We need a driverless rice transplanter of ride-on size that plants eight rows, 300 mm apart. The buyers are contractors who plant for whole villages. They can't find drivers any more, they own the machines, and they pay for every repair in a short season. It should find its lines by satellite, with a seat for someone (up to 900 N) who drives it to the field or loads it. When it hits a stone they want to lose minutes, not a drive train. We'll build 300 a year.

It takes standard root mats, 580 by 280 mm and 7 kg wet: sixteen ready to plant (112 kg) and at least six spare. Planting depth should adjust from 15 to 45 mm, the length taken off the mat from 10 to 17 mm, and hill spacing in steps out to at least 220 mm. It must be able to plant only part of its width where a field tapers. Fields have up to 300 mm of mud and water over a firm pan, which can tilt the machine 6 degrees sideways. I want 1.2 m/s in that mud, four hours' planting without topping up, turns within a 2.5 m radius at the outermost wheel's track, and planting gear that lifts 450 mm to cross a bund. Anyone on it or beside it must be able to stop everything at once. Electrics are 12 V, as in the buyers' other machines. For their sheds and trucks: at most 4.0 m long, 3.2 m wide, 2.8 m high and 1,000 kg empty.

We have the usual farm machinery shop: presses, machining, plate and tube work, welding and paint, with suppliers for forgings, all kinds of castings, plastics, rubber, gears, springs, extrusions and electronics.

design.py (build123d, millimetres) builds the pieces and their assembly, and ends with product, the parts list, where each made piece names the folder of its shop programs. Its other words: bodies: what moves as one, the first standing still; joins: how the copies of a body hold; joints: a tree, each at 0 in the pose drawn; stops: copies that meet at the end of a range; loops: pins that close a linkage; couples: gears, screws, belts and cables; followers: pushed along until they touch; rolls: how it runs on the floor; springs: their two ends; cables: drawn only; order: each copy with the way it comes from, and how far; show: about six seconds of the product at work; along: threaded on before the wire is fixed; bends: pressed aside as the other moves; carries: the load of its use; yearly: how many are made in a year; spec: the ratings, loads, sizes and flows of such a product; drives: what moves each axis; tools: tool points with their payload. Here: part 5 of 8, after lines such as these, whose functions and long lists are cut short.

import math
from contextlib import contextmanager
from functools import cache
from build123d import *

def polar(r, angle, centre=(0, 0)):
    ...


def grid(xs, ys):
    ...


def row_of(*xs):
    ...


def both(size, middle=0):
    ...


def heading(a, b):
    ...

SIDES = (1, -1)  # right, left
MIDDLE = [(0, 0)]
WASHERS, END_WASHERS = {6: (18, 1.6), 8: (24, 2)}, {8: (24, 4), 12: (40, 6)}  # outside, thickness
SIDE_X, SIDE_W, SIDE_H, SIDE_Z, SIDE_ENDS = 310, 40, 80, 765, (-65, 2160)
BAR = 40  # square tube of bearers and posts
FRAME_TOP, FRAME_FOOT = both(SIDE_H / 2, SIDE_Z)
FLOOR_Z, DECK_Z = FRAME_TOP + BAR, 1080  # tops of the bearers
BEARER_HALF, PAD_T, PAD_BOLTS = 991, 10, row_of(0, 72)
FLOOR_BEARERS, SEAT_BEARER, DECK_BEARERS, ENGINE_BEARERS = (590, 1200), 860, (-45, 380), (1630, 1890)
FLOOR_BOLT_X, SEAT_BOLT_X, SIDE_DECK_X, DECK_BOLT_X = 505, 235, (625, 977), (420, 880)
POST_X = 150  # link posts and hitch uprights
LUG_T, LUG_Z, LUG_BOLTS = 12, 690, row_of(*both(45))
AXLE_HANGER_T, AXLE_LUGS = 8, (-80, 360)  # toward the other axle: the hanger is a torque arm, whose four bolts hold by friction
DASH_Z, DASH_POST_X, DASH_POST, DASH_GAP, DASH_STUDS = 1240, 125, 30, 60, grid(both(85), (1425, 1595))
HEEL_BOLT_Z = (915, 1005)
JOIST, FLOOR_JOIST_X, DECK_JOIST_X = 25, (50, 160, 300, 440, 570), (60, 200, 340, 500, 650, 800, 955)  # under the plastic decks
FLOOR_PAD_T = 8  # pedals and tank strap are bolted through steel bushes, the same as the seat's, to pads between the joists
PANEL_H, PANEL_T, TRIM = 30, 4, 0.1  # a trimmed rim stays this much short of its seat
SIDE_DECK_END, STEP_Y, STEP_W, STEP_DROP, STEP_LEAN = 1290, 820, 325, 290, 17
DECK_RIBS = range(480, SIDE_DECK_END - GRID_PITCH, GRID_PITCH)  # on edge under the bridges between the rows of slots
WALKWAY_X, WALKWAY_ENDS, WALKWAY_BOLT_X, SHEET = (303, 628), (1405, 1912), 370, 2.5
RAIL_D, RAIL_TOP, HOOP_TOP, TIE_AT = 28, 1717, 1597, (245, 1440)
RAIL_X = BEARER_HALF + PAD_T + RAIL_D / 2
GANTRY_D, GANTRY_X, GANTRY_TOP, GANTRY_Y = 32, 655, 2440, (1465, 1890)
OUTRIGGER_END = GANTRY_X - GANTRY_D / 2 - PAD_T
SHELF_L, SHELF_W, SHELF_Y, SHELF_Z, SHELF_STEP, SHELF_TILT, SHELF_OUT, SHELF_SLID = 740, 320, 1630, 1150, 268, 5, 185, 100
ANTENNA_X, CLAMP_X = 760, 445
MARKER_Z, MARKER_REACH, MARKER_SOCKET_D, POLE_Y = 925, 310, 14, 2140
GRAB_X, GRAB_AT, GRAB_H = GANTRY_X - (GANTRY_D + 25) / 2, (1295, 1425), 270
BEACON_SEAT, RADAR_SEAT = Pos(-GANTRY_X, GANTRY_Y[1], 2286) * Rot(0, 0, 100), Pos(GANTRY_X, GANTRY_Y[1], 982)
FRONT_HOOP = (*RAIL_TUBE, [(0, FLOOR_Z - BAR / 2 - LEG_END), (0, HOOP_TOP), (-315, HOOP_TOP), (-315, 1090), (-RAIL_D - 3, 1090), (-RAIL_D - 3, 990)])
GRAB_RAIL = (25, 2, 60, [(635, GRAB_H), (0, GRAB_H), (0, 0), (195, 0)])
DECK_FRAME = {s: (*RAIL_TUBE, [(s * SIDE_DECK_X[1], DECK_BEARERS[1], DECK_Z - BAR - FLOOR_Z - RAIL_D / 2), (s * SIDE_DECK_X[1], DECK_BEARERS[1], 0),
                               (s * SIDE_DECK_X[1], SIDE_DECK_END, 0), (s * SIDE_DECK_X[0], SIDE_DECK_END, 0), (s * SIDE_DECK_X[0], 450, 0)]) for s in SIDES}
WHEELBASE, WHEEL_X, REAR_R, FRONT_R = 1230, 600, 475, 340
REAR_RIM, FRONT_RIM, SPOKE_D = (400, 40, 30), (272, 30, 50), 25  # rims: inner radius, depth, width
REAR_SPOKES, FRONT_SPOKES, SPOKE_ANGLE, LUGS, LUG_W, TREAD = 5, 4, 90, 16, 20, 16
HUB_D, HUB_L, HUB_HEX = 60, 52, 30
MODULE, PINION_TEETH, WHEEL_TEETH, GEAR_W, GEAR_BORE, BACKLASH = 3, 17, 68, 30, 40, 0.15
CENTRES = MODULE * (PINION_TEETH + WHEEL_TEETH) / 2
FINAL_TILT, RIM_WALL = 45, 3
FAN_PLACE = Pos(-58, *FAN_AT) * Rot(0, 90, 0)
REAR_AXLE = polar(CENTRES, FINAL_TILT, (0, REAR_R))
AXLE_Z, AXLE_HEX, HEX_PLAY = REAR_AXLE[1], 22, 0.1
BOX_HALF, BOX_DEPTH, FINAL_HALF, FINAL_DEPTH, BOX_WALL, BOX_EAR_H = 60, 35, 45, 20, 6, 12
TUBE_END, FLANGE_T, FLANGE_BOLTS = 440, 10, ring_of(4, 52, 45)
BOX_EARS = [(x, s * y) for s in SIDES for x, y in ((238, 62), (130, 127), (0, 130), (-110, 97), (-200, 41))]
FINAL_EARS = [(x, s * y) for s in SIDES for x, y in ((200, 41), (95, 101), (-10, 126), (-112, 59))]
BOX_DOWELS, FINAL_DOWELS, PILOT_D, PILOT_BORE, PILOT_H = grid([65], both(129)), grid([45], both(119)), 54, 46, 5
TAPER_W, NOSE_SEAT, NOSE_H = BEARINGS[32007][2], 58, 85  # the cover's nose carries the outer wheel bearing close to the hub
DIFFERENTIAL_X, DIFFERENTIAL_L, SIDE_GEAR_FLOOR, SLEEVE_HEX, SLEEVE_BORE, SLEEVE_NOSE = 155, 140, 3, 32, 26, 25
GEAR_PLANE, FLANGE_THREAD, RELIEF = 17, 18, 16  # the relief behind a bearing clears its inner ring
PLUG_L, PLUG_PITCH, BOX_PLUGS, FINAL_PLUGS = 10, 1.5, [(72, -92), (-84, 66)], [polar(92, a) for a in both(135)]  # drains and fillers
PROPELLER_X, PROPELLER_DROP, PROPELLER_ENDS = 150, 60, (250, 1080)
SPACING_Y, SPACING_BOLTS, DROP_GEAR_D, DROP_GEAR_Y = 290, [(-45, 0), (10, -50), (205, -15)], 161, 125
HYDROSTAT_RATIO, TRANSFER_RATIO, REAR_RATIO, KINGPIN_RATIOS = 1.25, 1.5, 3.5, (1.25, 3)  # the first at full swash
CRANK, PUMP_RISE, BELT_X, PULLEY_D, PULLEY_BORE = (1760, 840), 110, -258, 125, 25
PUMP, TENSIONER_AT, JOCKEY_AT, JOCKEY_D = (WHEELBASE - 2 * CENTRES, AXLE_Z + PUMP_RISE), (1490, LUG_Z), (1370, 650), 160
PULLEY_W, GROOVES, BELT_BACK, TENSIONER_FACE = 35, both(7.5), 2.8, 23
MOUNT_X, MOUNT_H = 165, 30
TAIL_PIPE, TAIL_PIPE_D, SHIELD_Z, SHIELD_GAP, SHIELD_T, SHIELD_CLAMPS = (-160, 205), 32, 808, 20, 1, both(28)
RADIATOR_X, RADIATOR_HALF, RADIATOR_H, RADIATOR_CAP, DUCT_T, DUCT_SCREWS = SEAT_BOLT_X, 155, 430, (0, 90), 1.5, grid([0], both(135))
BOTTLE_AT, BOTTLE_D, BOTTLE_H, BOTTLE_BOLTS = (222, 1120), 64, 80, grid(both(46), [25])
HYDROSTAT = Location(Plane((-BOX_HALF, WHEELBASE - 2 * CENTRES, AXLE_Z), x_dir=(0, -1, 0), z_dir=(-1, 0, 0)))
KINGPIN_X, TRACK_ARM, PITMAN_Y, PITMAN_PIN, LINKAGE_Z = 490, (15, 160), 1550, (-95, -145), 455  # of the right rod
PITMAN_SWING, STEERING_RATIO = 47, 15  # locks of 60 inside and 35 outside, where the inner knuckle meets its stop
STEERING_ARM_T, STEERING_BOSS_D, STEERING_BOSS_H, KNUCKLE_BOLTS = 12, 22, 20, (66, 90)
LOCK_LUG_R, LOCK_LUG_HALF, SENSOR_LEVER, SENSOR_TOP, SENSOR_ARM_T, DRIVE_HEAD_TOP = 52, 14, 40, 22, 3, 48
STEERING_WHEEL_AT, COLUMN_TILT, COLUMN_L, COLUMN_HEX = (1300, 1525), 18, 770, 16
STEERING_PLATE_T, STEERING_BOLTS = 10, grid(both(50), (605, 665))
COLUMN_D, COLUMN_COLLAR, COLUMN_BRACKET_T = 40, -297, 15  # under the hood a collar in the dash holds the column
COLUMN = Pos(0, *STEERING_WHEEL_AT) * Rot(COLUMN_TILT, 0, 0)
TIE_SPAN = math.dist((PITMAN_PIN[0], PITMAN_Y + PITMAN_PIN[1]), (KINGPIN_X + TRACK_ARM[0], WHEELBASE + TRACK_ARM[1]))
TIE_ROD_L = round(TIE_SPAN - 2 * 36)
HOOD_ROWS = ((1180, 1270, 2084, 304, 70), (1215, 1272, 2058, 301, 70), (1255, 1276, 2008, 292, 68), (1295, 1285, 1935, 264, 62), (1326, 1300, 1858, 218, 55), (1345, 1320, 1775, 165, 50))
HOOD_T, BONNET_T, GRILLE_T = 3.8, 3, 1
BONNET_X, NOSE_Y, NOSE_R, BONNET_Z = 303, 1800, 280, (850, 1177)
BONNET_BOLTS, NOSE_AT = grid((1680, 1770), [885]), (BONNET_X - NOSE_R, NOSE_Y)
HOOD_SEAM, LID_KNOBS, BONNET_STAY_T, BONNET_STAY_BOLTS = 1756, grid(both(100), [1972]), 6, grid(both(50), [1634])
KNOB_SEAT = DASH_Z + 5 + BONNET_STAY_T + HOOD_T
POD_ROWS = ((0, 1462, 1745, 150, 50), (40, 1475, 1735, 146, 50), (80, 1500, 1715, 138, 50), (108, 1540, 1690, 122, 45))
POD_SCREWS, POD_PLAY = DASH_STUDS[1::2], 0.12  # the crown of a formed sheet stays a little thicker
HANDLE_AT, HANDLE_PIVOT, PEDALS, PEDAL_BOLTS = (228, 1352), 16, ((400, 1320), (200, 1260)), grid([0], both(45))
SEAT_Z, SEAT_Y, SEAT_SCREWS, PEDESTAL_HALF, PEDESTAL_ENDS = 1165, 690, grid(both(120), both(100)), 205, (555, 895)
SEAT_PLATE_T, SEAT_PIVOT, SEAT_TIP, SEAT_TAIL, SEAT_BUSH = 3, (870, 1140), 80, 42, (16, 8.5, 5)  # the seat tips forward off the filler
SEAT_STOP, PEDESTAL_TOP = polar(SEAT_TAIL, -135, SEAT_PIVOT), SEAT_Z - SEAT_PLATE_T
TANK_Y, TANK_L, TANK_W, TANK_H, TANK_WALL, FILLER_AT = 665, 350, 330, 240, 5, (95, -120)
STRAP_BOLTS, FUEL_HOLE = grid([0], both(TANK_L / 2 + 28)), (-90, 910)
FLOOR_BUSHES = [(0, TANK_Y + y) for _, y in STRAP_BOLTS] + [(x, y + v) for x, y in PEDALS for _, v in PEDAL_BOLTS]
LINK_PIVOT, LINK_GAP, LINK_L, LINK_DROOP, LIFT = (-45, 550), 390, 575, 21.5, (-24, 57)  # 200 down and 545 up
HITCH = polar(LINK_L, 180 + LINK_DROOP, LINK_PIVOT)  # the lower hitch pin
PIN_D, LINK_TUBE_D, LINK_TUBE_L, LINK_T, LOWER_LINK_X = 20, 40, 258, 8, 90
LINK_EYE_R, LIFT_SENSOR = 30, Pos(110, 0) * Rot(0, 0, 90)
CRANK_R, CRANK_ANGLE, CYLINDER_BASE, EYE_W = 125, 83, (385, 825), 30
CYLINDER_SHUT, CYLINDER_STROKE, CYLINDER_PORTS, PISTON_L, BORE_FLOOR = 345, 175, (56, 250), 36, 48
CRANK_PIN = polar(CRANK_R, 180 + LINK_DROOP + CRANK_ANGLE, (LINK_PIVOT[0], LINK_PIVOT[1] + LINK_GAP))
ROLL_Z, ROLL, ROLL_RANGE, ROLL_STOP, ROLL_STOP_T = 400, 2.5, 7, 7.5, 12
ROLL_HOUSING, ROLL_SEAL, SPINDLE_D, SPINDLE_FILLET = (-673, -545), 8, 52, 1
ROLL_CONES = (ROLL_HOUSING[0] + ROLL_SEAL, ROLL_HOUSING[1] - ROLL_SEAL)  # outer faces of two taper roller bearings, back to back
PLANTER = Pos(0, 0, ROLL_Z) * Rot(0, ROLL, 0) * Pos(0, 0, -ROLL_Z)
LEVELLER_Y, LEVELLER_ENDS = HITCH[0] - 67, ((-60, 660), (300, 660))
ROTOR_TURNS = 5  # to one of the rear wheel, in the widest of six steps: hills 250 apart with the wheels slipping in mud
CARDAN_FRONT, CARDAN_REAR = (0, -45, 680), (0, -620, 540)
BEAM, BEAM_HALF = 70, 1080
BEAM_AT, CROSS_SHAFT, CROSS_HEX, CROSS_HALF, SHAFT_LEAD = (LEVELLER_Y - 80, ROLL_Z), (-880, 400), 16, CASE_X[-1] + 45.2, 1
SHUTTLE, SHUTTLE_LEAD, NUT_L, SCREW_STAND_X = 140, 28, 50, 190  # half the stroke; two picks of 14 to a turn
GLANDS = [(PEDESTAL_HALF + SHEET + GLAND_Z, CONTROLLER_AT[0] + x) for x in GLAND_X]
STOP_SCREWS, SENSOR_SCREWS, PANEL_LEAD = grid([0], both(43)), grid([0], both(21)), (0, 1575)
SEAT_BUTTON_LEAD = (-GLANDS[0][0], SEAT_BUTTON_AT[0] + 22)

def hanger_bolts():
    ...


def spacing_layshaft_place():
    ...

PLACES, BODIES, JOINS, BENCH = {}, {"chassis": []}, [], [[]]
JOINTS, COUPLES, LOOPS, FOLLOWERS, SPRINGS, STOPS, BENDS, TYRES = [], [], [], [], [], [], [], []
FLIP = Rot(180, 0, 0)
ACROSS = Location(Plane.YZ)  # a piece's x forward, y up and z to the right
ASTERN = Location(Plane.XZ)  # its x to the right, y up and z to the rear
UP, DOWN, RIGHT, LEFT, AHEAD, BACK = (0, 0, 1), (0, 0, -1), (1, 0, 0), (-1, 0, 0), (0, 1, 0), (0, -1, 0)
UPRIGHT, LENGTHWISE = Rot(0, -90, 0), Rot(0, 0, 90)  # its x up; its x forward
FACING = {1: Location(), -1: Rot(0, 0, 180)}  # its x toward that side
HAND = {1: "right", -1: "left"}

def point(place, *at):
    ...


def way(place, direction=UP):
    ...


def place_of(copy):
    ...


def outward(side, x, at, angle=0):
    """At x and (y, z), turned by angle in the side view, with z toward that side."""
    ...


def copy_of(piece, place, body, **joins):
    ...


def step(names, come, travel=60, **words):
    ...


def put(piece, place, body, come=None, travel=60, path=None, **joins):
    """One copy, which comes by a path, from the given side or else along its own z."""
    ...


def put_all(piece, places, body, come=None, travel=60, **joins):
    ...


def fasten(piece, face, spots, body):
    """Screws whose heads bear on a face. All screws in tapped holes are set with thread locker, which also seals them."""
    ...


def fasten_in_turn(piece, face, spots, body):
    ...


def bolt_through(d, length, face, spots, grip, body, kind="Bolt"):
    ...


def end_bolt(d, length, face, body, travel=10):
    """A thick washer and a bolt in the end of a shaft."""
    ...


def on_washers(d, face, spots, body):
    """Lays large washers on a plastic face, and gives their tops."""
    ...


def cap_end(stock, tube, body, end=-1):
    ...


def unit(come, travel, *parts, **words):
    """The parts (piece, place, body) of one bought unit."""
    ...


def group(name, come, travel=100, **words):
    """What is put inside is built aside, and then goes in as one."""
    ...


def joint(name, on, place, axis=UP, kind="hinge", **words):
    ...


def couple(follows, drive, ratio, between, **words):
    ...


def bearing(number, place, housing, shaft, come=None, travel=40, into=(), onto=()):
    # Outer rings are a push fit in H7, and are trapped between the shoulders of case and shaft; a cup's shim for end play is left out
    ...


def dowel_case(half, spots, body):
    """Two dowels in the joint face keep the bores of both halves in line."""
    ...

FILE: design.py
def weld_frame():
    def weld(piece, place, come, *others):
        return put(piece, place, "chassis", come, weld=others)

    sides = put_all("Side member", [Pos(s * SIDE_X, 0, SIDE_Z) * LENGTHWISE for s in SIDES], "chassis")
    engine_bearer, _, _ = (weld("Cross member", Pos(0, y, FRAME_FOOT - BAR / 2), DOWN, *sides) for y in (*ENGINE_BEARERS, POLE_Y))
    weld("Cross member", Pos(0, SEAT_BEARER, FLOOR_Z - BAR / 2), UP, *sides)
    beam = weld("Cylinder beam", Pos(0, CYLINDER_BASE[0] + 35 + SIDE_W / 2, SIDE_Z), UP, *sides)
    for x in (EYE_W / 2, -EYE_W / 2 - 10):
        weld("Cylinder lug", outward(1, x, CYLINDER_BASE), UP, beam)
    bearers = [weld("Floor bearer", Pos(0, y, FLOOR_Z - BAR / 2), UP, *sides) for y in FLOOR_BEARERS]
    posts = {y: [weld("Deck post", Pos(s * SIDE_X, y, FRAME_TOP) * UPRIGHT, UP, member) for s, member in zip(SIDES, sides)] for y in DECK_BEARERS}
    for s, member in zip(SIDES, sides):
        stub = weld("Post stub", Pos(0, LINK_PIVOT[0], SIDE_Z) * FACING[s], BACK, member)
        posts[LINK_PIVOT[0]].append(weld("Link post", Pos(s * POST_X, *LINK_PIVOT) * UPRIGHT, BACK, stub))
    rear, front = (weld("Deck bearer", Pos(0, y, DECK_Z - BAR / 2), UP, *posts[y]) for y in DECK_BEARERS)
    for piece, xs, z, under in (("Floor joist", FLOOR_JOIST_X, FLOOR_Z, bearers), ("Deck joist", DECK_JOIST_X, DECK_Z, (rear, front))):
        put_all(piece, [Pos(s * x, 0, z + JOIST / 2) * LENGTHWISE for s in SIDES for x in xs], "chassis", weld=under)
    for piece, spots, s, joists in (("Pedal pad", PEDALS[:1], 1, (3, 4)), ("Pedal pad", PEDALS[1:], -1, (2, 3)), ("Strap pad", FLOOR_BUSHES[:2], 1, (1, 6))):
        put_all(piece, [Pos(*at, FLOOR_Z + JOIST - FLOOR_PAD_T) * FACING[s] for at in spots], "chassis", weld=[f"Floor joist-{k}" for k in joists])
    for s, member in zip(SIDES, sides):
        out = (s, 0, 0)
        for y in (at for lug in AXLE_LUGS for at in (REAR_AXLE[0] + lug, WHEELBASE - lug)):
            weld("Axle lug", Pos(s * (SIDE_X + SIDE_W / 2), y, LUG_Z) * FACING[s] * ACROSS, out, member)
        for y in GANTRY_Y:
            outrigger = weld("Outrigger", Pos(0, y, FLOOR_Z - BAR / 2) * FACING[s], UP, member)
            weld("Rail pad", outward(s, s * OUTRIGGER_END, (y, FLOOR_Z - BAR / 2), -90), out, outrigger)
        weld("Rail pad", outward(s, s * BEARER_HALF, (DECK_BEARERS[0], DECK_Z - BAR / 2), -90), out, rear)
        weld("Rail pad", outward(s, s * BEARER_HALF, (FLOOR_BEARERS[0], FLOOR_Z - BAR / 2), 90), out, bearers[0])
        weld("Deck gusset", Pos(s * 425, FLOOR_BEARERS[1] + BAR / 2 + 1.5, FLOOR_Z - 8) * FACING[s] * ASTERN * Pos(0, 0, -1.5), AHEAD, bearers[1])
        weld("Deck skirt", outward(1, s * (BEARER_HALF + 1.5) - 1.5, (0, 0)), out, front)
    weld("Steering plate", Pos(0, ENGINE_BEARERS[0] - BAR / 2, 0) * ASTERN, BACK, engine_bearer)
    stands = [weld("Dash post", Pos(s * DASH_POST_X, ENGINE_BEARERS[0] - (BAR + DASH_POST) / 2, FRAME_FOOT) * UPRIGHT, BACK, engine_bearer) for s in SIDES]
    dash = weld("Dash plate", Pos(0, 0, DASH_Z), UP, *stands)
    weld("Toe board", Pos(0, GANTRY_Y[0] - BAR / 2, 0) * ASTERN, BACK, dash, "Outrigger-1", "Outrigger-3")
    weld("Column bracket", COLUMN * Pos(0, 0, COLUMN_COLLAR), BACK, dash)
    weld("Axle lug", outward(1, SIDE_W / 2 - SIDE_X, TENSIONER_AT) * Pos(*LUG_BOLTS[1]), RIGHT, sides[1])


def bolt_panel(z, wells):
    bolt_through(8, 55, on_washers(8, Pos(0, 0, z + PANEL_T), wells, "chassis"), wells, BAR + PANEL_T + WASHERS[8][1], "chassis")


def fit_decks():
    heel = Pos(0, DECK_BEARERS[1] - BAR / 2, 0) * ASTERN
    put("Heel board", heel, "chassis", travel=85)
    bolt_through(8, 55, heel * Pos(0, 0, 1.5), grid(both(SIDE_X), HEEL_BOLT_Z), BAR + 1.5, "chassis")
    put("Rear deck", Pos(0, 0, DECK_Z), "chassis")
    bolt_panel(DECK_Z, [(s * x, y) for s in SIDES for x in DECK_BOLT_X for y in DECK_BEARERS])
    for s in SIDES:
        with group(f"{HAND[s]} side deck", AHEAD, 100):
            frame = put(f"{HAND[s].title()} deck frame", Pos(0, 0, FLOOR_Z + RAIL_D / 2), "chassis")
            put("Step", Pos(s * SIDE_DECK_X[1], STEP_Y, FLOOR_Z + RAIL_D / 2) * Rot(0, -s * STEP_LEAN, 0) * Pos(0, 0, -RAIL_D / 2) * ACROSS, "chassis", DOWN, weld=frame)
            ribs = put_all("Deck rib", [Pos(s * sum(SIDE_DECK_X) / 2, y + 2, FLOOR_Z + RAIL_D / 2) * ASTERN for y in DECK_RIBS], "chassis", UP, weld=frame)
            put("Deck grid", Pos(s * sum(SIDE_DECK_X) / 2, 0, FLOOR_Z + RAIL_D), "chassis", weld=[frame, *ribs])
            cap_end(DECK_FRAME[s], frame, "chassis")
        put(f"{HAND[s].title()} walkway", Pos(0, 0, FLOOR_Z) * Rot(0, 0, -90 * s), "chassis")
    bolt_through(8, 90, Pos(0, 0, FLOOR_Z + RAIL_D + 2), [(s * x, y) for s in SIDES for x in SIDE_DECK_X for y in FLOOR_BEARERS], BAR + RAIL_D + 2, "chassis")
    bolt_through(8, 55, Pos(0, 0, FLOOR_Z + SHEET), grid(both(WALKWAY_BOLT_X), GANTRY_Y), BAR + SHEET, "chassis")


def fit_rails():
    with group("guard rail", UP, 900):
        rail = put("Rear rail", Pos(0, DECK_BEARERS[0], 0) * ASTERN, "chassis")
        for s in SIDES:
            rear = put("Rear hoop", Pos(s * RAIL_X, DECK_BEARERS[0] + RAIL_D, 0) * ACROSS, "chassis", AHEAD, weld=rail)
            tie = put("Hoop tie", outward(s, s * (RAIL_X + RAIL_D / 2), TIE_AT), "chassis", weld=rear)
            front = put("Front hoop", Pos(s * RAIL_X, FLOOR_BEARERS[0], 0) * ACROSS, "chassis", AHEAD, weld=tie)
            put("Rail plug", Pos(s * RAIL_X, DECK_BEARERS[0], DECK_Z - BAR / 2 - PAD_BOLTS[1][0]), "chassis", DOWN, 110, weld=rail)
            put("Rail plug", Pos(s * RAIL_X, FLOOR_BEARERS[0], FLOOR_Z - BAR / 2), "chassis", DOWN, 110, weld=front)
        for hoop in ("Front hoop-1", "Front hoop-2"):
            cap_end(FRONT_HOOP, hoop, "chassis")
    for s in SIDES:
        fasten("Bolt M8x45", outward(s, s * (RAIL_X + RAIL_D / 2), (DECK_BEARERS[0], DECK_Z - BAR / 2), -90), PAD_BOLTS, "chassis")
        fasten("Bolt M8x45", outward(s, s * (RAIL_X + RAIL_D / 2), (FLOOR_BEARERS[0], FLOOR_Z - BAR / 2), 90), PAD_BOLTS, "chassis")


def fit_gantry():
    levels = [(s, k, Pos(s * GANTRY_X, 0, SHELF_Z + k * SHELF_STEP) * Rot(0, -s * SHELF_TILT, 0)) for s in SIDES for k in range(4)]
    arms = [y - GANTRY_D / 2 - 8 for y in GANTRY_Y]
    with group("gantry", UP, 900):
        hoops = put_all("Gantry hoop", [Pos(0, y, 0) * ASTERN for y in GANTRY_Y], "chassis")
        for y, hoop in zip(GANTRY_Y, hoops):
            put_all("Gantry plug", [Pos(x, y, FLOOR_Z - BAR / 2 - PAD_BOLTS[1][0]) for x in both(GANTRY_X)], "chassis", DOWN, 110, weld=hoop)
        for s in SIDES:
            crossings = ((0, GRAB_AT[1]), (0, GRAB_AT[1] + GRAB_H), (1, GRAB_AT[1] + GRAB_H))
            gussets = [put("Rail gusset", Pos(s * GANTRY_X, GANTRY_Y[k], z) * Rot(0, 90 - 90 * s, 0) * Pos(0, 0, -2), "chassis", AHEAD, weld=hoops[k]) for k, z in crossings]
            put("Grab rail", outward(1, s * GRAB_X, GRAB_AT), "chassis", (-s, 0, 0), weld=gussets)
            marker = Pos(s * GANTRY_X, GANTRY_Y[1], MARKER_Z)
            arm = put("Marker arm", marker * FACING[s], "chassis", (s, 0, 0), weld=hoops[1])
            tip = marker * Pos(s * MARKER_REACH, 5 + MARKER_SOCKET_D / 2)
            holder = put("Marker socket", tip * Pos(0, 0, -22), "chassis", AHEAD, weld=arm)
            put("Marker rod", tip * Pos(0, 0, -405), "chassis", DOWN, weld=holder)
        for y, hoop in zip(arms, hoops):
            for s, _, level in levels:
                gusset = put("Shelf gusset", level * Pos(0, y + 4, -8) * FACING[s] * ASTERN * Pos(0, 0, -4), "chassis", BACK, weld=hoop)
                put("Shelf arm", level * Pos(0, y, 0) * FACING[s], "chassis", BACK, weld=gusset)
        put("Leg bracket", BEACON_SEAT, "chassis", AHEAD, weld=hoops[1])
        put("Leg bracket", RADAR_SEAT, "chassis", RIGHT, weld=hoops[1])
        for rail, end in grid(("Grab rail-1", "Grab rail-2"), SIDES):
            cap_end(GRAB_RAIL, rail, "chassis", end)
    for s in SIDES:
        for y in GANTRY_Y:
            fasten("Bolt M8x45", outward(s, s * (GANTRY_X + GANTRY_D / 2), (y, FLOOR_Z - BAR / 2), -90), PAD_BOLTS, "chassis")
    for s, k, level in levels:
        put("Shelf", level * Pos(s * SHELF_OUT, SHELF_Y + SHELF_SLID * ((s, k) == (1, 0)), 8), "chassis")
        put_all("Tapping screw 4.8x16", [level * Pos(s * SHELF_OUT, y, 11) for y in arms], "chassis", travel=80)
    top = Pos(0, GANTRY_Y[1], GANTRY_TOP)
    put("Antenna bar", top * Pos(0, 0, GANTRY_D / 2 + 10), "chassis")
    for s in SIDES:
        put("Antenna spacer", top * Pos(s * ANTENNA_X, 0, GANTRY_D / 2 + 2), "chassis", (s, 0, 0))
    put_all("U bolt", [top * Pos(x, 0, 0) * ACROSS for x in both(CLAMP_X)], "chassis", DOWN, 80)
    put_all("Lock nut M6", [top * Pos(*at, GANTRY_D / 2 + 20) for at in grid(both(CLAMP_X), both(GANTRY_D / 2 + 3))], "chassis")
    pole = put("Centre pole", Pos(0, POLE_Y, FRAME_FOOT), "chassis")
    fasten("Bolt M10x50", Pos(0, POLE_Y, FRAME_FOOT - BAR) * FLIP, MIDDLE, "chassis")
    put("Pole tip", Pos(0, POLE_Y, FRAME_FOOT + 880), "chassis", press=pole)


def fit_wheel(name, side, at, rear):
    place, kind = outward(side, side * WHEEL_X, at, FINAL_TILT + 120 if rear else SPOKE_ANGLE), "Rear" if rear else "Front"
    count = REAR_SPOKES if rear else FRONT_SPOKES
    with group(name + " weldment", way(place), 120):
        hub = put("Wheel hub", place, name)
        web = put("Wheel star" if rear else "Wheel disc", place * Pos(0, 0, SPOKE_D / 2), name, weld=hub)
        if not rear:
            put("Disc ring", place * Pos(0, 0, SPOKE_D / 2 + 11), name, weld=web)
        spokes = put_all(f"{kind} spoke", [place * Rot(0, 0, 360 * k / count) * Pos(HUB_D / 2, 0) * Rot(0, 90, 0) for k in range(count)], name, way(place, DOWN), weld=[web, hub])
        band = put(f"{kind} rim", place, name, weld=spokes)
        TYRES.append([name, step([copy_of(f"{kind} tyre", outward(side, side * WHEEL_X, at), name, overmould=band)], None, in_place="poured")[0]])  # vulcanised on
    end_bolt(12, 25, place * Pos(0, 0, HUB_L / 2), name)


def hanger_place(side, y):
    """In the middle of its plate, with x toward the other axle."""
    return Pos(side * (SIDE_X + SIDE_W / 2 + LUG_T + AXLE_HANGER_T / 2), y, AXLE_Z) * FACING[1 if y < WHEELBASE else -1] * ACROSS


def fit_axle_tube(side, y, piece="Axle tube", start=BOX_HALF):
    def level(x):
        return Pos(side * x, y, AXLE_Z) * FACING[side] * ACROSS

    with group(f"{HAND[side]} axle tube at {y:.0f}", (side, 0, 0), 480):
        tube = put(piece, level(start + FLANGE_T), "chassis")
        put("Axle hanger", hanger_place(side, y) * Pos(0, 0, -AXLE_HANGER_T / 2), "chassis", (side, 0, 0), 100, weld=tube)
        put("Axle flange", level(start), "chassis", (-side, 0, 0), weld=tube)
        put("Axle flange", level(TUBE_END - FLANGE_T), "chassis", weld=tube)
    fasten_in_turn("Bolt M10x25", level(start + FLANGE_T), FLANGE_BOLTS, "chassis")
    return level(TUBE_END - FLANGE_T) * FLIP


def hang_axle(y):
    for s in SIDES:
        bolts = [point(hanger_place(s, y), *at) for at in hanger_bolts()]
        put_all("Bolt M12x25", [outward(s, x + s * AXLE_HANGER_T / 2, at) for x, *at in bolts], "chassis", travel=27)


def gear_train(side, depth, *shafts, **last_way):
    """Shafts (piece, place, body, its wheel's z, its bearings, the far one's distance) go into the open case from that side.

    The press's anvil reaches them through the case's ports. The last one has a blind seat, and takes both its bearings at the bench.
    """
    def seat_of(place, hand, distance):
        return Pos(*point(place)) * outward(hand, hand * distance, (0, 0))

    fitted, ported = [], shafts[:-1]
    rings = [bearing(number, seat_of(place, -side, depth), "chassis", body, (side, 0, 0))[1] for _, place, body, _, number, _ in ported]
    for (piece, place, body, gear_z, number, far), ring in zip(shafts, [*rings, ()]):
        with group(body + " set", (side, 0, 0), **({} if ring else last_way)):
            shaft, gear = put(piece, place, body, press=ring), None
            if gear_z is not None:
                put("Key 12x8x28", place * Pos(GEAR_BORE / 2 - 5, 0, gear_z) * ACROSS, body, travel=10)
                gear = put("Wheel gear", place * Pos(0, 0, gear_z), body, way(place, UP if gear_z > 0 else DOWN), 90, press=shaft)
            if not ring:
                for hand, distance in ((-side, depth), (side, far)):
                    bearing(number, seat_of(place, hand, distance), "chassis", body, travel=130, onto=shaft)
        joint(body, "chassis", Pos(*point(place)), LEFT)
        fitted.append((shaft, gear))
    for (_, place, body, _, number, far), (shaft, _) in zip(ported, fitted):
        bearing(number, seat_of(place, side, far), "chassis", body, travel=130, onto=shaft)
    return fitted


def fit_angle_sensor():
    """Its case stands on the right drive head, and the knuckle turns its lever."""
    top, pad = Pos(KINGPIN_X, WHEELBASE, AXLE_Z + DRIVE_HEAD_TOP) * LENGTHWISE, Pos(KINGPIN_X, WHEELBASE, LINKAGE_Z)
    unit(UP, 20, ("Angle sensor", top, "chassis"), ("Sensor lever", top, "right knuckle"))
    fasten("Screw M5x10", top * Pos(0, 0, 5), SENSOR_SCREWS, "chassis")
    put("Sensor arm", pad, "right knuckle", path=[[0, 0, 10], [0, -80, 0]])
    fasten("Bolt M10x20", pad * Pos(0, 0, SENSOR_ARM_T), [(0, -y) for y in KNUCKLE_BOLTS], "right knuckle")


def fit_differential():
    """The axle sleeve turns its cage, and the left shaft runs back through the sleeve."""
    port, axle = outward(1, BOX_HALF, (WHEELBASE, AXLE_Z)), (WHEELBASE, AXLE_Z)
    _, cage, *gears = unit(RIGHT, 60, ("Differential", port, "chassis"), ("Differential cage", port, "front axle"),
                           *(("Side gear", outward(s, DIFFERENTIAL_X, axle), f"{HAND[s]} front shaft") for s in SIDES))
    fasten_in_turn("Bolt M10x25", port * Pos(0, 0, FLANGE_T), FLANGE_BOLTS, "chassis")
    for s, gear in zip(SIDES, gears):
        body = f"{HAND[s]} front shaft"
        put(body.capitalize(), outward(s, DIFFERENTIAL_X + s * (SIDE_GEAR_FLOOR + 0.25), axle), body, travel=DIFFERENTIAL_L + 100)
        joint(body, "chassis", Pos(s * TUBE_END, *axle), LEFT)
        couple(body, "front axle", 1, (gear, cage), unit=True)

def fit_front_axle():
    stations = [(WHEELBASE - k * CENTRES, AXLE_Z) for k in range(3)]
    with group("front axle unit", DOWN, 400):
        dowel_case(put("Right gear case", outward(1, 0, stations[1]), "chassis"), BOX_DOWELS, "chassis")
        (_, second_wheel), (second, first_wheel), (first, _) = gear_train(
            -1, BOX_DEPTH, ("Axle sleeve", outward(1, 0, stations[0], 180), "front axle", GEAR_PLANE, 6007, BOX_DEPTH),
            ("Long pinion", outward(1, 0, stations[1], 180), "countershaft", -GEAR_PLANE, 6007, BOX_DEPTH),
            ("Long pinion", outward(-1, 0, stations[2], 180), "hydrostat output", None, 6007, BOX_DEPTH),
            path=[[-15, 0, 0], [0, -12, 0], [-100, 0, 0]])  # lowered beside the first wheel, moved into mesh, and pushed home
        with group("closing half", LEFT):
            case = put("Left gear case", outward(-1, 0, stations[1]), "chassis")
            put("Pilot ring", outward(-1, -BOX_HALF, stations[0]), "chassis", travel=15, press=case)
        fasten("Screw M8x25", outward(1, BOX_EAR_H, stations[1]), BOX_EARS, "chassis")  # joint faces and flanges of all cases have a liquid gasket
        for plug, at in zip(("Oil plug", "Vent plug"), BOX_PLUGS):
            put(plug, outward(1, BOX_DEPTH + PLUG_L, stations[1]) * Pos(*at), "chassis")
        unit(LEFT, 100, ("Hydrostat", HYDROSTAT, "chassis"), ("Hydrostat output", HYDROSTAT, "hydrostat output"), ("Hydrostat input", HYDROSTAT * Pos(0, PUMP_RISE), "pump"))
        fasten("Bolt M10x25", HYDROSTAT * Pos(0, 0, FLANGE_T), FLANGE_BOLTS, "chassis")
        fit_pulley(HYDROSTAT * Pos(0, PUMP_RISE, -BELT_X - BOX_HALF), "pump", "Hydrostat input-1")
        fit_differential()
        for s in SIDES:
            hand, king = HAND[s], Pos(s * KINGPIN_X, WHEELBASE, AXLE_Z) * FACING[s]
            flange = fit_axle_tube(s, WHEELBASE, "Short axle tube", BOX_HALF + DIFFERENTIAL_L) if s > 0 else fit_axle_tube(s, WHEELBASE)
            _, feed, pin, _, stub = unit((s, 0, 0), 60, ("Drive head", king, "chassis"), ("Drive input", outward(-s, s * KINGPIN_X, stations[0]), f"{hand} front shaft"),
                                         ("Kingpin shaft", king, f"{hand} kingpin shaft"), ("Knuckle", king, f"{hand} knuckle"),
                                         ("Stub axle", outward(s, s * KINGPIN_X, (WHEELBASE, FRONT_R), SPOKE_ANGLE), f"{hand} front wheel"))
            fasten_in_turn("Bolt M10x25", flange, FLANGE_BOLTS, "chassis")
            joint(f"{hand} kingpin shaft", "chassis", king)
            joint(f"{hand} knuckle", "chassis", king * Pos(0, 0, -110))
            joint(f"{hand} front wheel", f"{hand} knuckle", Pos(s * KINGPIN_X, WHEELBASE, FRONT_R), LEFT)
            couple(f"{hand} kingpin shaft", f"{hand} front shaft", s / KINGPIN_RATIOS[0], (pin, feed), unit=True)
            couple(f"{hand} front wheel", f"{hand} kingpin shaft", s / KINGPIN_RATIOS[1], (stub, pin), unit=True)
        servo = HYDROSTAT * Pos(62, PUMP_RISE - 20, 113) * ACROSS
        unit(BACK, 30, ("Swash servo", servo, "chassis"), ("Swash servo shaft", servo, "swash"))
        fasten("Bolt M6x16", servo * Pos(0, 0, 5), row_of(*both(45)), "chassis")
        port = outward(1, BOX_HALF, stations[1])
        _, feed, out = unit(RIGHT, 100, ("Transfer gearbox", port, "chassis"), ("Transfer input", port, "countershaft"),
                            ("Transfer output", Pos(PROPELLER_X, stations[1][0], AXLE_Z - PROPELLER_DROP) * ASTERN, "propeller shaft"))
        fasten("Bolt M10x25", port * Pos(0, 0, FLANGE_T), FLANGE_BOLTS, "chassis")
        fit_angle_sensor()
    hang_axle(WHEELBASE)
    joint("swash", "chassis", servo, range=[-18, 18])  # the swash plate that it tilts lies inside the hydrostat
    joint("pump", "chassis", HYDROSTAT * Pos(0, PUMP_RISE, 150))
    couple("countershaft", "propeller shaft", -TRANSFER_RATIO, (feed, out), unit=True)
    couple("hydrostat output", "countershaft", -WHEEL_TEETH / PINION_TEETH, (first, first_wheel))
    couple("pump", "hydrostat output", HYDROSTAT_RATIO, ("Hydrostat input-1", "Hydrostat output-1"), unit=True)
    couple("front axle", "countershaft", -PINION_TEETH / WHEEL_TEETH, (second_wheel, second))


def fit_rear_axle():
    wheels, split = {s: f"{HAND[s]} rear wheel" for s in SIDES}, TUBE_END + FINAL_HALF
    line = Pos(PROPELLER_X, 0, AXLE_Z - PROPELLER_DROP)
    joint("propeller shaft", "chassis", line * Pos(0, SPACING_Y), AHEAD)
    with group("rear axle unit", None, path=[[0, -50, 0], [0, 0, -55], [0, 30, 0], [0, 0, -400]]):
        _, feed, bevel, *outs = unit(UP, 10, ("Rear gearbox", Pos(0, *REAR_AXLE), "chassis"), ("Rear input", line * Pos(0, REAR_AXLE[0]) * Rot(-90, 0, 0), "propeller shaft"),
                                     ("Rear pinion", Pos(0, *REAR_AXLE) * Rot(-90, 0, 0), "rear pinion"),
                                     *(("Rear output", outward(s, 0, REAR_AXLE, FINAL_TILT), f"{HAND[s]} half shaft") for s in SIDES))
        joint("rear pinion", "chassis", Pos(0, REAR_AXLE[0] + 80, AXLE_Z), AHEAD)
        fit_spacing_gearbox()
        put("Propeller shaft", line * Pos(0, PROPELLER_ENDS[1] - 0.25) * ASTERN, "propeller shaft", AHEAD, 170)
        couple("rear pinion", "propeller shaft", -1, (bevel, feed), unit=True)
        for s, out in zip(SIDES, outs):
            half = f"{HAND[s]} half shaft"
            put("Half shaft", outward(s, s * 20.25, REAR_AXLE, FINAL_TILT), half)
            flange = fit_axle_tube(s, REAR_AXLE[0])
            case = outward(s, s * split, (0, REAR_R), FINAL_TILT)
            with group(f"{HAND[s]} final drive", (s, 0, 0)):
                inner = put("Final case", case * FLIP, "chassis")
                dowel_case(inner, FINAL_DOWELS, "chassis")
                put("Pilot ring", case * FLIP * Pos(CENTRES, 0, FINAL_HALF), "chassis", travel=15, press=inner)
                (pinion, _), (_, gear) = gear_train(s, FINAL_DEPTH, ("Final pinion", case * Pos(CENTRES, 0), half, None, 6007, FINAL_DEPTH),
                                                    ("Wheel shaft", case, wheels[s], 0, 32007, NOSE_SEAT))
                cover = put("Final cover", case, "chassis", travel=150)
                fasten("Screw M8x25", case * Pos(0, 0, BOX_EAR_H), FINAL_EARS, "chassis")
                put_all("Oil plug", [case * Pos(*at, FINAL_DEPTH + PLUG_L) for at in FINAL_PLUGS], "chassis")
                put("Seal 35x52x7", case * Pos(0, 0, NOSE_H - 7), "chassis", travel=110, press=cover)
            fasten_in_turn("Bolt M10x25", flange, FLANGE_BOLTS, "chassis")
            couple(half, "rear pinion", 1 / REAR_RATIO, (out, bevel), unit=True)  # its side clutch stands closed; the inner one is opened past 20 degrees of lock
            couple(wheels[s], half, -PINION_TEETH / WHEEL_TEETH, (gear, pinion))
    hang_axle(REAR_AXLE[0])
    for s in SIDES:
        fit_wheel(wheels[s], s, (0, REAR_R), rear=True)


def fit_dash_studs():
    put_all("Dash stud", [Pos(*at, DASH_Z + 5) for at in DASH_STUDS], "chassis")
    fasten("Bolt M6x16", Pos(0, 0, DASH_Z) * Rot(0, 180, 0), DASH_STUDS, "chassis")


def fit_steering():
    pitman = Pos(0, PITMAN_Y, LINKAGE_Z)
    _, feed, out = unit(BACK, 30, ("Steering gearbox", pitman, "chassis"), ("Steering input", COLUMN, "column"), ("Pitman shaft", pitman, "steering"))
    fasten("Bolt M10x25", Pos(0, ENGINE_BEARERS[0] - BAR / 2, 0) * FACING[-1] * ASTERN, STEERING_BOLTS, "chassis")
    turned_over = {1: Location(), -1: Pos(0, 0, STEERING_ARM_T) * Rot(0, 180, 0)}  # the right rod lies over the arms, the left one under them
    with group("pitman weldment", DOWN, 60):
        arm = put("Pitman arm", pitman, "steering")
        for s in SIDES:
            put("Steering boss", pitman * turned_over[s] * Pos(*PITMAN_PIN), "steering", weld=arm)
    end_bolt(12, 25, pitman * FLIP, "steering")
    joint("steering", "chassis", pitman * Pos(0, 0, 100), range=[-PITMAN_SWING, PITMAN_SWING])
    joint("column", "chassis", COLUMN * Pos(0, 0, -110))
    couple("column", "steering", -STEERING_RATIO, (feed, out), unit=True)
    for s in SIDES:
        knuckle, tie = f"{HAND[s]} knuckle", f"{HAND[s]} tie rod"
        king = Pos(s * KINGPIN_X, WHEELBASE, LINKAGE_Z)
        with group(f"{HAND[s]} track arm", AHEAD, 60):
            arm = put("Track arm", king * turned_over[s], knuckle)
            put("Steering boss", king * turned_over[s] * Pos(*TRACK_ARM), knuckle, weld=arm)
        fasten("Bolt M10x25", king * Pos(0, 0, STEERING_ARM_T), grid([0], KNUCKLE_BOLTS), knuckle)
        outer = (KINGPIN_X + TRACK_ARM[0], WHEELBASE + TRACK_ARM[1] - PITMAN_Y)
        line = pitman * turned_over[s] * Pos(*PITMAN_PIN, STEERING_BOSS_H + 8) * Rot(0, 0, heading(PITMAN_PIN, outer))
        middle = line * Pos(TIE_SPAN / 2, 0)
        with group(tie + " set", way(line), 20):
            put("Tie rod", middle * Rot(0, 90, 0), tie)
            for end in (line, line * Pos(TIE_SPAN, 0) * FACING[-1]):
                put("Thin nut M12", end * Pos((TIE_SPAN - TIE_ROD_L) / 2, 0) * UPRIGHT, tie)
                put("Rod end", end, tie, way(end, LEFT))
        put("Shoulder screw 12x16", line * Pos(0, 0, 8), "steering", travel=35)
        put("Shoulder screw 12x16", line * Pos(TIE_SPAN, 0, 8), knuckle, travel=35)
        joint(tie, "steering", line)
        LOOPS.append({"between": [tie, knuckle], "at": point(line, TIE_SPAN, 0, 0), "axis": UP})
        STOPS.append({"joint": "steering", "at": s * PITMAN_SWING, "between": [f"{piece}-{SIDES.index(s) + 1}" for piece in ("Knuckle", "Drive head")]})
        fit_wheel(f"{HAND[s]} front wheel", s, (WHEELBASE, FRONT_R), rear=False)
    put("Column shaft", COLUMN * Pos(0, 0, -COLUMN_L), "column", travel=80)
    put("Column tube", COLUMN * Pos(0, 0, 30 - COLUMN_L), "chassis", travel=COLUMN_L)
    put("Set screw M8x8", COLUMN * Pos(28, 0, 52 - COLUMN_L) * Rot(0, 90, 0), "chassis", travel=10)
    put("Set screw M8x8", COLUMN * Pos(0, -COLUMN_D / 2 - 8, COLUMN_COLLAR) * ASTERN, "chassis", travel=15)


def fit_steering_wheel():
    unit(way(COLUMN), 140, ("Steering motor", COLUMN, "chassis"), ("Steering rotor", COLUMN, "column"))
    put("Set screw M8x8", COLUMN * Pos(28, 0, -153) * Rot(0, 90, 0), "chassis", travel=10)
    put("Set screw M8x8", COLUMN * Pos(0, COLUMN_HEX / 2 + 8, -74) * Rot(-90, 0, 0), "column", travel=10)
    put("Steering wheel", COLUMN, "column")
    end_bolt(8, 20, COLUMN * Pos(0, 0, -40), "column")


def fit_tensioner():
    idler = outward(1, BELT_X, JOCKEY_AT)
    unit(RIGHT, 30, ("Tensioner", idler, "chassis"), ("Jockey", idler, "jockey"))
    fasten("Bolt M12x55", outward(1, BELT_X + TENSIONER_FACE, TENSIONER_AT), MIDDLE, "chassis")
    joint("jockey", "chassis", idler, DOWN)


def fit_heat_shield():
    pipe = (TAIL_PIPE[0], CRANK[0] + TAIL_PIPE[1])
    place, seat_at = Location(Plane((*pipe, SHIELD_Z), x_dir=UP, z_dir=polar(1, heading((-NOSE_AT[0], NOSE_Y), pipe)))), TAIL_PIPE_D / 2 + SHIELD_GAP
    for x in SHIELD_CLAMPS:
        put("U bolt", place * Pos(x, 0) * ACROSS, "chassis", path=[way(place, move) for move in ((0, 0, -72), (0, 45, 0), (30 - x, 0, 0), (0, 0, 300))])
    put("Shield saddle", place * Pos(0, 0, seat_at - SHIELD_GAP / 2), "chassis")
    put("Heat shield", place * Pos(0, 0, seat_at), "chassis")
    put_all("Exhaust nut", [place * Pos(*at, seat_at + SHIELD_T) for at in grid(SHIELD_CLAMPS, both(TAIL_PIPE_D / 2 + 3))], "chassis")


def fit_engine():
    feet = grid(both(MOUNT_X), ENGINE_BEARERS)
    put_all("Engine mount", [Pos(*at, FRAME_FOOT) for at in feet], "chassis")
    fasten("Bolt M10x50", Pos(0, 0, FRAME_FOOT - BAR) * Rot(0, 180, 0), feet, "chassis")
    with group("engine with pulley", None, path=[[0, 0, 5], [0, 15, 0], [0, 0, 700]]):
        _, crank = unit(UP, 10, ("Engine", Pos(0, *CRANK), "chassis"), ("Crankshaft", outward(-1, 0, CRANK), "engine"))
        driver = fit_pulley(outward(-1, BELT_X, CRANK), "engine", crank)
    face = Pos(0, 0, FRAME_FOOT + MOUNT_H + 10)
    put("Bolt M10x20", face * Pos(*feet[-1]), "chassis", path=[[0, 0, 22], [-30, 0, 0], [0, 320, 0]])  # past the tail pipe
    fasten_in_turn("Bolt M10x20", face, feet[:-1], "chassis")
    fit_heat_shield()
    belt = step([copy_of("Drive belt", outward(1, BELT_X + x, (0, 0)), "chassis") for x in GROOVES], None, in_place="wound")[0]  # laid on by hand with the engine slid back
    cooler = Pos(RADIATOR_X, CRANK[0], FRAME_FOOT)
    unit(UP, 500, ("Radiator", cooler, "chassis"), ("Fan", cooler * FAN_PLACE, "fan"))
    joint("fan", "chassis", cooler * FAN_PLACE * Pos(0, 0, 7))
    fasten("Bolt M8x55", Pos(RADIATOR_X, 0, FRAME_FOOT - BAR) * Rot(0, 180, 0), grid([0], ENGINE_BEARERS), "chassis")
    put("Reserve bottle", BOTTLE, "chassis", BACK, 30)
    bolt_through(6, 16, BOTTLE * Pos(0, BOTTLE_D / 2 - 3) * ASTERN, BOTTLE_BOLTS, 5 + SHEET, "chassis")
    joint("engine", "chassis", Pos(-200, *CRANK), LEFT)
    couple("engine", "pump", None, (driver, "Pulley-1"), belt=belt)
    couple("jockey", "pump", None, ("Jockey-1", "Pulley-1"), belt=belt, crossed=True)  # it runs on the belt's back


def fit_pulley(place, body, shaft):
    put("Key 8x7x22", place * Pos(PULLEY_BORE / 2 - 4, 0) * ACROSS, body, travel=10)
    return put("Pulley", place, body, travel=30, press=shaft)  # drawn tight by its taper bush


def handle_place(side):
    return Pos(side * HANDLE_AT[0], HANDLE_AT[1], DASH_Z + 5 + HANDLE_PIVOT) * Rot(COLUMN_TILT, 0, 0)


def fit_seat_bushes(at):
    for s in SIDES:
        wall = outward(s, s * (PEDESTAL_HALF + SHEET), at)
        put("Seat bush", wall, "chassis", travel=15)
        bolt_through(8, 20, wall * Pos(0, 0, SEAT_BUSH[2]), MIDDLE, SEAT_BUSH[2] + SHEET, "chassis")


def fit_station():
    top = FLOOR_Z + PANEL_H
    put("Floor", Pos(0, 0, FLOOR_Z), "chassis", travel=90)
    put_all("Seat bush", [Pos(*at, FLOOR_Z + JOIST) for at in FLOOR_BUSHES], "chassis")
    tank = put("Fuel tank", Pos(0, TANK_Y, top), "chassis")
    put("Fuel cap", Pos(FILLER_AT[0], TANK_Y + FILLER_AT[1], top + TANK_H + 22), "chassis", press=tank)  # screwed on a moulded thread
    put("Tank outlet", Pos(FUEL_HOLE[0], TANK_Y + TANK_L / 2, top + 40) * Rot(-90, 0, 0), "chassis", travel=15, press=tank)  # its barb swells the bush behind the wall
    put("Tank strap", Pos(0, TANK_Y, top), "chassis", travel=TANK_H + 10)
    fasten("Bolt M6x16", Pos(0, TANK_Y, top + 1.5), STRAP_BOLTS, "chassis")
    for name, at in zip(("speed pedal", "brake pedal"), PEDALS):
        pivot = Pos(*at, top) * Pos(0, -18, 18) * Rot(28, 0, 0)
        pair = unit(UP, 20, ("Pedal base", Pos(*at, top), "chassis"), ("Pedal", pivot, name))
        fasten("Bolt M6x20", Pos(*at, top + 5), PEDAL_BOLTS, "chassis")
        joint(name, "chassis", pivot, RIGHT, range=[-20, 0], holds_by=pair)  # its own spring holds it up
    feet = grid(both(SEAT_BOLT_X), (FLOOR_BEARERS[0], SEAT_BEARER))
    bolt_panel(FLOOR_Z, grid(both(FLOOR_BOLT_X), FLOOR_BEARERS))
    put_all("Seat spacer", [Pos(*at, FLOOR_Z + PANEL_T) for at in feet], "chassis")
    with group("pedestal with controller", UP, 300):
        put("Seat pedestal", Pos(0, 0, top + 1) * LENGTHWISE, "chassis")
        fit_controller()
        unit(LEFT, 30, ("Stop box", SEAT_BUTTON, "chassis"), ("Stop button", SEAT_BUTTON, "chassis"))
        bolt_through(5, 16, SEAT_BUTTON * Pos(0, 0, 5), STOP_SCREWS, 5 + SHEET, "chassis", "Screw")
        fit_seat_bushes(SEAT_STOP)
    bolt_through(8, 90, Pos(0, 0, top + 1 + SHEET), feet, BAR + PANEL_H + 1 + SHEET, "chassis")
    put_all("Grommet", [Pos(*at, top - PANEL_T) for at in (*GLANDS, SEAT_BUTTON_LEAD)], "chassis", travel=15)


def fit_seat():
    with group("seat on its plate", UP, 100):
        carrier = put("Seat plate", LENGTHWISE, "seat")
        put("Seat", Pos(0, SEAT_Y, SEAT_Z), "seat")
        fasten("Bolt M8x16", Pos(0, SEAT_Y, PEDESTAL_TOP) * FLIP, SEAT_SCREWS, "seat")
    fit_seat_bushes(SEAT_PIVOT)
    joint("seat", "chassis", Pos(0, *SEAT_PIVOT), LEFT, range=[0, SEAT_TIP], holds_by="hand")
    STOPS.extend({"joint": "seat", "at": end, "between": [carrier, other]} for end, other in ((0, "Seat pedestal-1"), (SEAT_TIP, f"Seat bush-{len(FLOOR_BUSHES) + 1}")))


def fit_bonnet():
    crown = HOOD_ROWS[-1][0]
    for s, name in zip(SIDES, ("travel handle", "shift handle")):
        base = Pos(s * HANDLE_AT[0], HANDLE_AT[1], DASH_Z + 5)
        pair = unit(UP, 20, ("Handle base", base, "chassis"), ("Handle", handle_place(s), name))
        fasten("Screw M5x10", base * Pos(0, 0, 4), grid([0], both(28)), "chassis")
        joint(name, "chassis", handle_place(s), RIGHT, range=[-12, 12], holds_by=pair)
        put(f"{HAND[s].title()} bonnet side", Location(), "chassis", travel=400)
        put(f"{HAND[s].title()} grille", Location(), "chassis", travel=400)
        bolt_through(6, 16, outward(s, s * (BONNET_X + SHEET), (0, 0)), [(y, s * z) for y, z in BONNET_BOLTS], SHEET + BONNET_T + GRILLE_T, "chassis")
    put("Radiator duct", place_of("Radiator-1"), "chassis", travel=400)
    fasten("Screw M5x10", place_of("Radiator-1") * Pos(0, 0, RADIATOR_H + DUCT_T), DUCT_SCREWS, "chassis")
    put("Bonnet stay", Pos(0, 0, DASH_Z + 5), "chassis")
    bolt_through(8, 25, Pos(0, 0, DASH_Z + 5 + BONNET_STAY_T), BONNET_STAY_BOLTS, 5 + BONNET_STAY_T, "chassis", "Screw")
    put("Hood", Location(), "chassis", way(COLUMN), 350)
    fasten("Bolt M6x16", on_washers(6, Pos(0, 0, crown), DASH_STUDS[::2], "chassis"), DASH_STUDS[::2], "chassis")
    put("Instrument pod", Pos(0, 0, crown), "chassis")
    put("Instrument panel", Pos(0, 0, crown + POD_ROWS[-1][0] + POD_PLAY), "chassis")
    fasten("Screw M6x130", Pos(0, 0, crown + POD_ROWS[-1][0] + POD_PLAY + 6), POD_SCREWS, "chassis")


def close_bonnet():
    put("Bonnet lid", Location(), "chassis", path=[(0, 0, 700), (0, 500, 0)])
    put_all("Lid knob", [Pos(*at, KNOB_SEAT) for at in LID_KNOBS], "chassis", travel=40)


YOKE_SCREW = Pos(0, AXLE_HEX / 2 + 8, 64) * Rot(-90, 0, 0)


def fit_spacing_gearbox():
    face = Pos(0, SPACING_Y, AXLE_Z) * ASTERN
    lay = face * spacing_layshaft_place()
    _, feed, middle, out = unit(AHEAD, 40, ("Spacing gearbox", face, "chassis"), ("Spacing input", face * Pos(PROPELLER_X, -PROPELLER_DROP), "propeller shaft"),
                                ("Spacing layshaft", lay, "spacing layshaft"), ("Spacing output", face * Pos(0, CARDAN_FRONT[2] - AXLE_Z), "power take-off"))
    joint("spacing layshaft", "chassis", lay * Pos(0, 0, 100), after={"lift": 0, "planter": 0})  # cylinder and leveller hold the planter while it is driven
    couple("power take-off", "spacing layshaft", 1, (out, middle), unit=True)  # the planting clutch stands closed
    couple("propeller shaft", "spacing layshaft", REAR_RATIO * WHEEL_TEETH / PINION_TEETH / ROTOR_TURNS, (feed, middle), unit=True)  # one of six steps
    fasten("Bolt M10x25", face * Pos(0, 0, -FLANGE_T) * FLIP, [(x, -y) for x, y in SPACING_BOLTS], "chassis")


def fit_pin(piece, at, half, body):
    put(piece, outward(1, 0, at), body, travel=2 * half)
    for s in SIDES:
        end_bolt(8, 16, outward(s, s * half, at), body, 40)


def weld_link(body, pivot, piece, xs):
    line = outward(1, 0, pivot, 180 + LINK_DROOP)
    with group(body + " weldment", BACK):
        tubes = put_all("Link tube", [line * Pos(x, 0) for x in (0, LINK_L)], body)
        bars = [put(piece, line * Pos(0, 0, x), body, (s, 0, 0), 130, weld=tubes) for s, x in zip(SIDES, xs)]
        for s, bar in zip(SIDES, bars if body == "top link" else []):
            brace = Plane((LINK_TUBE_D / 2, -2.5 * s, s * (EYE_W / 2 + 10)), x_dir=(0, 0, s), z_dir=(0, s, 0))
            put("Link brace", line * Location(brace), body, (s, 0, 0), weld=[bar, tubes[0]])
        for x, tube in zip((0, LINK_L), tubes):
            for turn in (Location(), FLIP):
                put("Link bush", line * Pos(x, 0) * turn * Pos(0, 0, LINK_TUBE_L / 2 - 24.5), body, travel=30, press=tube)
    fit_pin("Link pin", pivot, POST_X + BAR / 2, "chassis")


def fit_linkage():
    top, upper = (LINK_PIVOT[0], LINK_PIVOT[1] + LINK_GAP), (HITCH[0], HITCH[1] + LINK_GAP)
    weld_link("lift", LINK_PIVOT, "Lower link", (LOWER_LINK_X - LINK_T, -LOWER_LINK_X))
    screw_on("Tilt sensor", outward(-1, -LOWER_LINK_X, LINK_PIVOT, 180 + LINK_DROOP) * LIFT_SENSOR, "lift")
    weld_link("top link", top, "Top link", (EYE_W / 2, -EYE_W / 2 - 10))
    barrel, ram = (outward(1, 0, at, heading(CYLINDER_BASE, CRANK_PIN)) for at in (CYLINDER_BASE, CRANK_PIN))
    unit(None, 0, ("Cylinder barrel", barrel, "cylinder"), ("Cylinder rod", ram, "ram"), path=[(0, 0, -200), (0, -1200, 0)])
    fit_pin("Cylinder pin", CYLINDER_BASE, EYE_W / 2 + 10, "chassis")
    fit_pin("Cylinder pin", CRANK_PIN, EYE_W / 2 + 10, "top link")
    with group("hitch weldment", BACK):
        back = Pos(0, HITCH[0] - BAR / 2, 0) * ASTERN
        uprights = put_all("Hitch upright", [Pos(x, *HITCH) * UPRIGHT for x in both(POST_X)], "hitch")
        web = put("Hitch plate", back * Pos(0, ROLL_Z), "hitch", weld=uprights)
        bridge = put("Hitch bridge", back * Pos(0, LEVELLER_ENDS[0][1]), "hitch", weld=uprights)
        put("Leveller boss", back * Pos(*LEVELLER_ENDS[0], 12), "hitch", weld=bridge)
        bore = Pos(0, ROLL_HOUSING[0], ROLL_Z) * Rot(-90, 0, 0)
        housing = put("Roll housing", bore, "hitch", BACK, 80, weld=web)
        for x, upright in zip(both(POST_X), uprights):
            put("Roll stop", outward(1, x - ROLL_STOP_T / 2, (0, 0)), "hitch", BACK, weld=upright)
        for s, y, number, seal in zip(SIDES, ROLL_CONES, (32009, 32007), ("Seal 52x75x7", "Seal 45x62x7")):
            mouth = Pos(0, y, ROLL_Z) * Rot(90 * s, 0, 0)
            bearing(number, mouth * FLIP, "hitch", "planter", way(mouth), into=housing)
            put(seal, mouth * Pos(0, 0, 1), "hitch", travel=15, press=housing)
    for at in (HITCH, upper):
        fit_pin("Link pin", at, POST_X + BAR / 2, "hitch")
    joint("lift", "chassis", Pos(0, *LINK_PIVOT), LEFT, range=list(LIFT))
    joint("top link", "chassis", Pos(0, *top), LEFT)
    joint("hitch", "lift", Pos(0, *HITCH), LEFT)
    joint("cylinder", "chassis", barrel)
    drawn_out = math.dist(CYLINDER_BASE, CRANK_PIN) - CYLINDER_SHUT
    joint("ram", "cylinder", barrel * Pos(270, 0), RIGHT, "slide", range=[-drawn_out, CYLINDER_STROKE - drawn_out])  # the ends of its stroke stop the linkage
    LOOPS.extend([{"between": ["top link", "hitch"], "at": [0, *upper], "axis": RIGHT}, {"between": ["ram", "top link"], "at": [0, *CRANK_PIN], "axis": RIGHT}])


def fit_leveller():
    fixed, moving = LEVELLER_ENDS[0], point(PLANTER, LEVELLER_ENDS[1][0], 0, LEVELLER_ENDS[1][1])[::2]
    case, ram = (Pos(x, LEVELLER_Y, z) * ASTERN * Rot(0, 0, heading(fixed, moving)) for x, z in (fixed, moving))
    unit(BACK, 60, ("Leveller", case, "leveller"), ("Leveller rod", ram, "leveller rod"))
    put("Shoulder screw 12x16", case * Pos(0, 0, 8), "hitch")


def hitch_planter():
    case, ram = place_of("Leveller-1"), place_of("Leveller rod-1")
    put("Roll spacer", Pos(0, ROLL_CONES[1], ROLL_Z) * Rot(-90, 0, 0), "planter", travel=15)
    end_bolt(12, 25, Pos(0, ROLL_HOUSING[1], ROLL_Z) * Rot(-90, 0, 0), "planter")
    joint("planter", "hitch", Pos(0, sum(ROLL_HOUSING) / 2, ROLL_Z), AHEAD, range=[-ROLL_RANGE - ROLL, ROLL_RANGE - ROLL])
    fasten("Shoulder screw 12x16", ram * FLIP * Pos(0, 0, 8), MIDDLE, "spring rod")
    joint("leveller", "hitch", case)
    joint("leveller rod", "leveller", case * Pos(240, 0), RIGHT, "slide", range=[-60, 38])
    LOOPS.append({"between": ["leveller rod", "spring rod"], "at": point(ram), "axis": AHEAD})
    put("Set screw M8x8", place_of("Cardan yoke-2") * YOKE_SCREW, "planter input", path=[way(PLANTER, (0, 0, 45)), [0, 150, 0]])


def fit_cardan():
    front, rear = Pos(*CARDAN_FRONT) * Rot(-90, 0, 0), PLANTER * Pos(*CARDAN_REAR) * ASTERN
    line = (rear.position - front.position).normalized()
    pin = line.cross(Vector(way(rear, RIGHT))).normalized()  # of the shaft's own two forks
    front = Location(Plane(front.position, x_dir=Vector(AHEAD).cross(pin), z_dir=AHEAD))
    PLACES["Spacing output"][0] = front * Pos(0, 0, SPACING_Y - CARDAN_FRONT[1]) * FLIP
    crosses = [Location(Plane(end.position, x_dir=way(end, RIGHT), z_dir=Vector(way(end, RIGHT)).cross(pin))) for end in (front, rear)]
    tube, slider = (Location(Plane(end.position, x_dir=pin, z_dir=line * s)) for s, end in zip(SIDES, (front, rear)))
    unit(None, 0, ("Cardan yoke", front, "power take-off"), ("Cardan cross", crosses[0], "front cross"), ("Cardan tube", tube, "cardan tube"),
         ("Cardan slider", slider, "cardan slider"), ("Cardan cross", crosses[1], "rear cross"), ("Cardan yoke", rear, "planter input"),
         path=[[0, -200, 0], [0, 0, -85]])
    put("Set screw M8x8", front * YOKE_SCREW, "power take-off", travel=10)
    joint("power take-off", "chassis", front * Pos(0, 0, 150))
    joint("front cross", "power take-off", front, RIGHT)
    joint("cardan tube", "front cross", tube, RIGHT)
    joint("cardan slider", "cardan tube", tube * Pos(0, 0, 300), kind="slide", range=[-40, 120])
    joint("rear cross", "planter input", rear, RIGHT)
    LOOPS.extend({"between": ["cardan slider", "rear cross"], "at": point(slider, x, 0, 0), "axis": way(slider, RIGHT)} for x in both(28))


def in_planter(x, at=(0, 0), angle=0, side=1):
    return PLANTER * outward(side, x, at, angle)


STAND_PAD = in_planter(SCREW_STAND_X, (BEAM_AT[0], BEAM_AT[1] + (BEAM + BAR) / 2), 90)
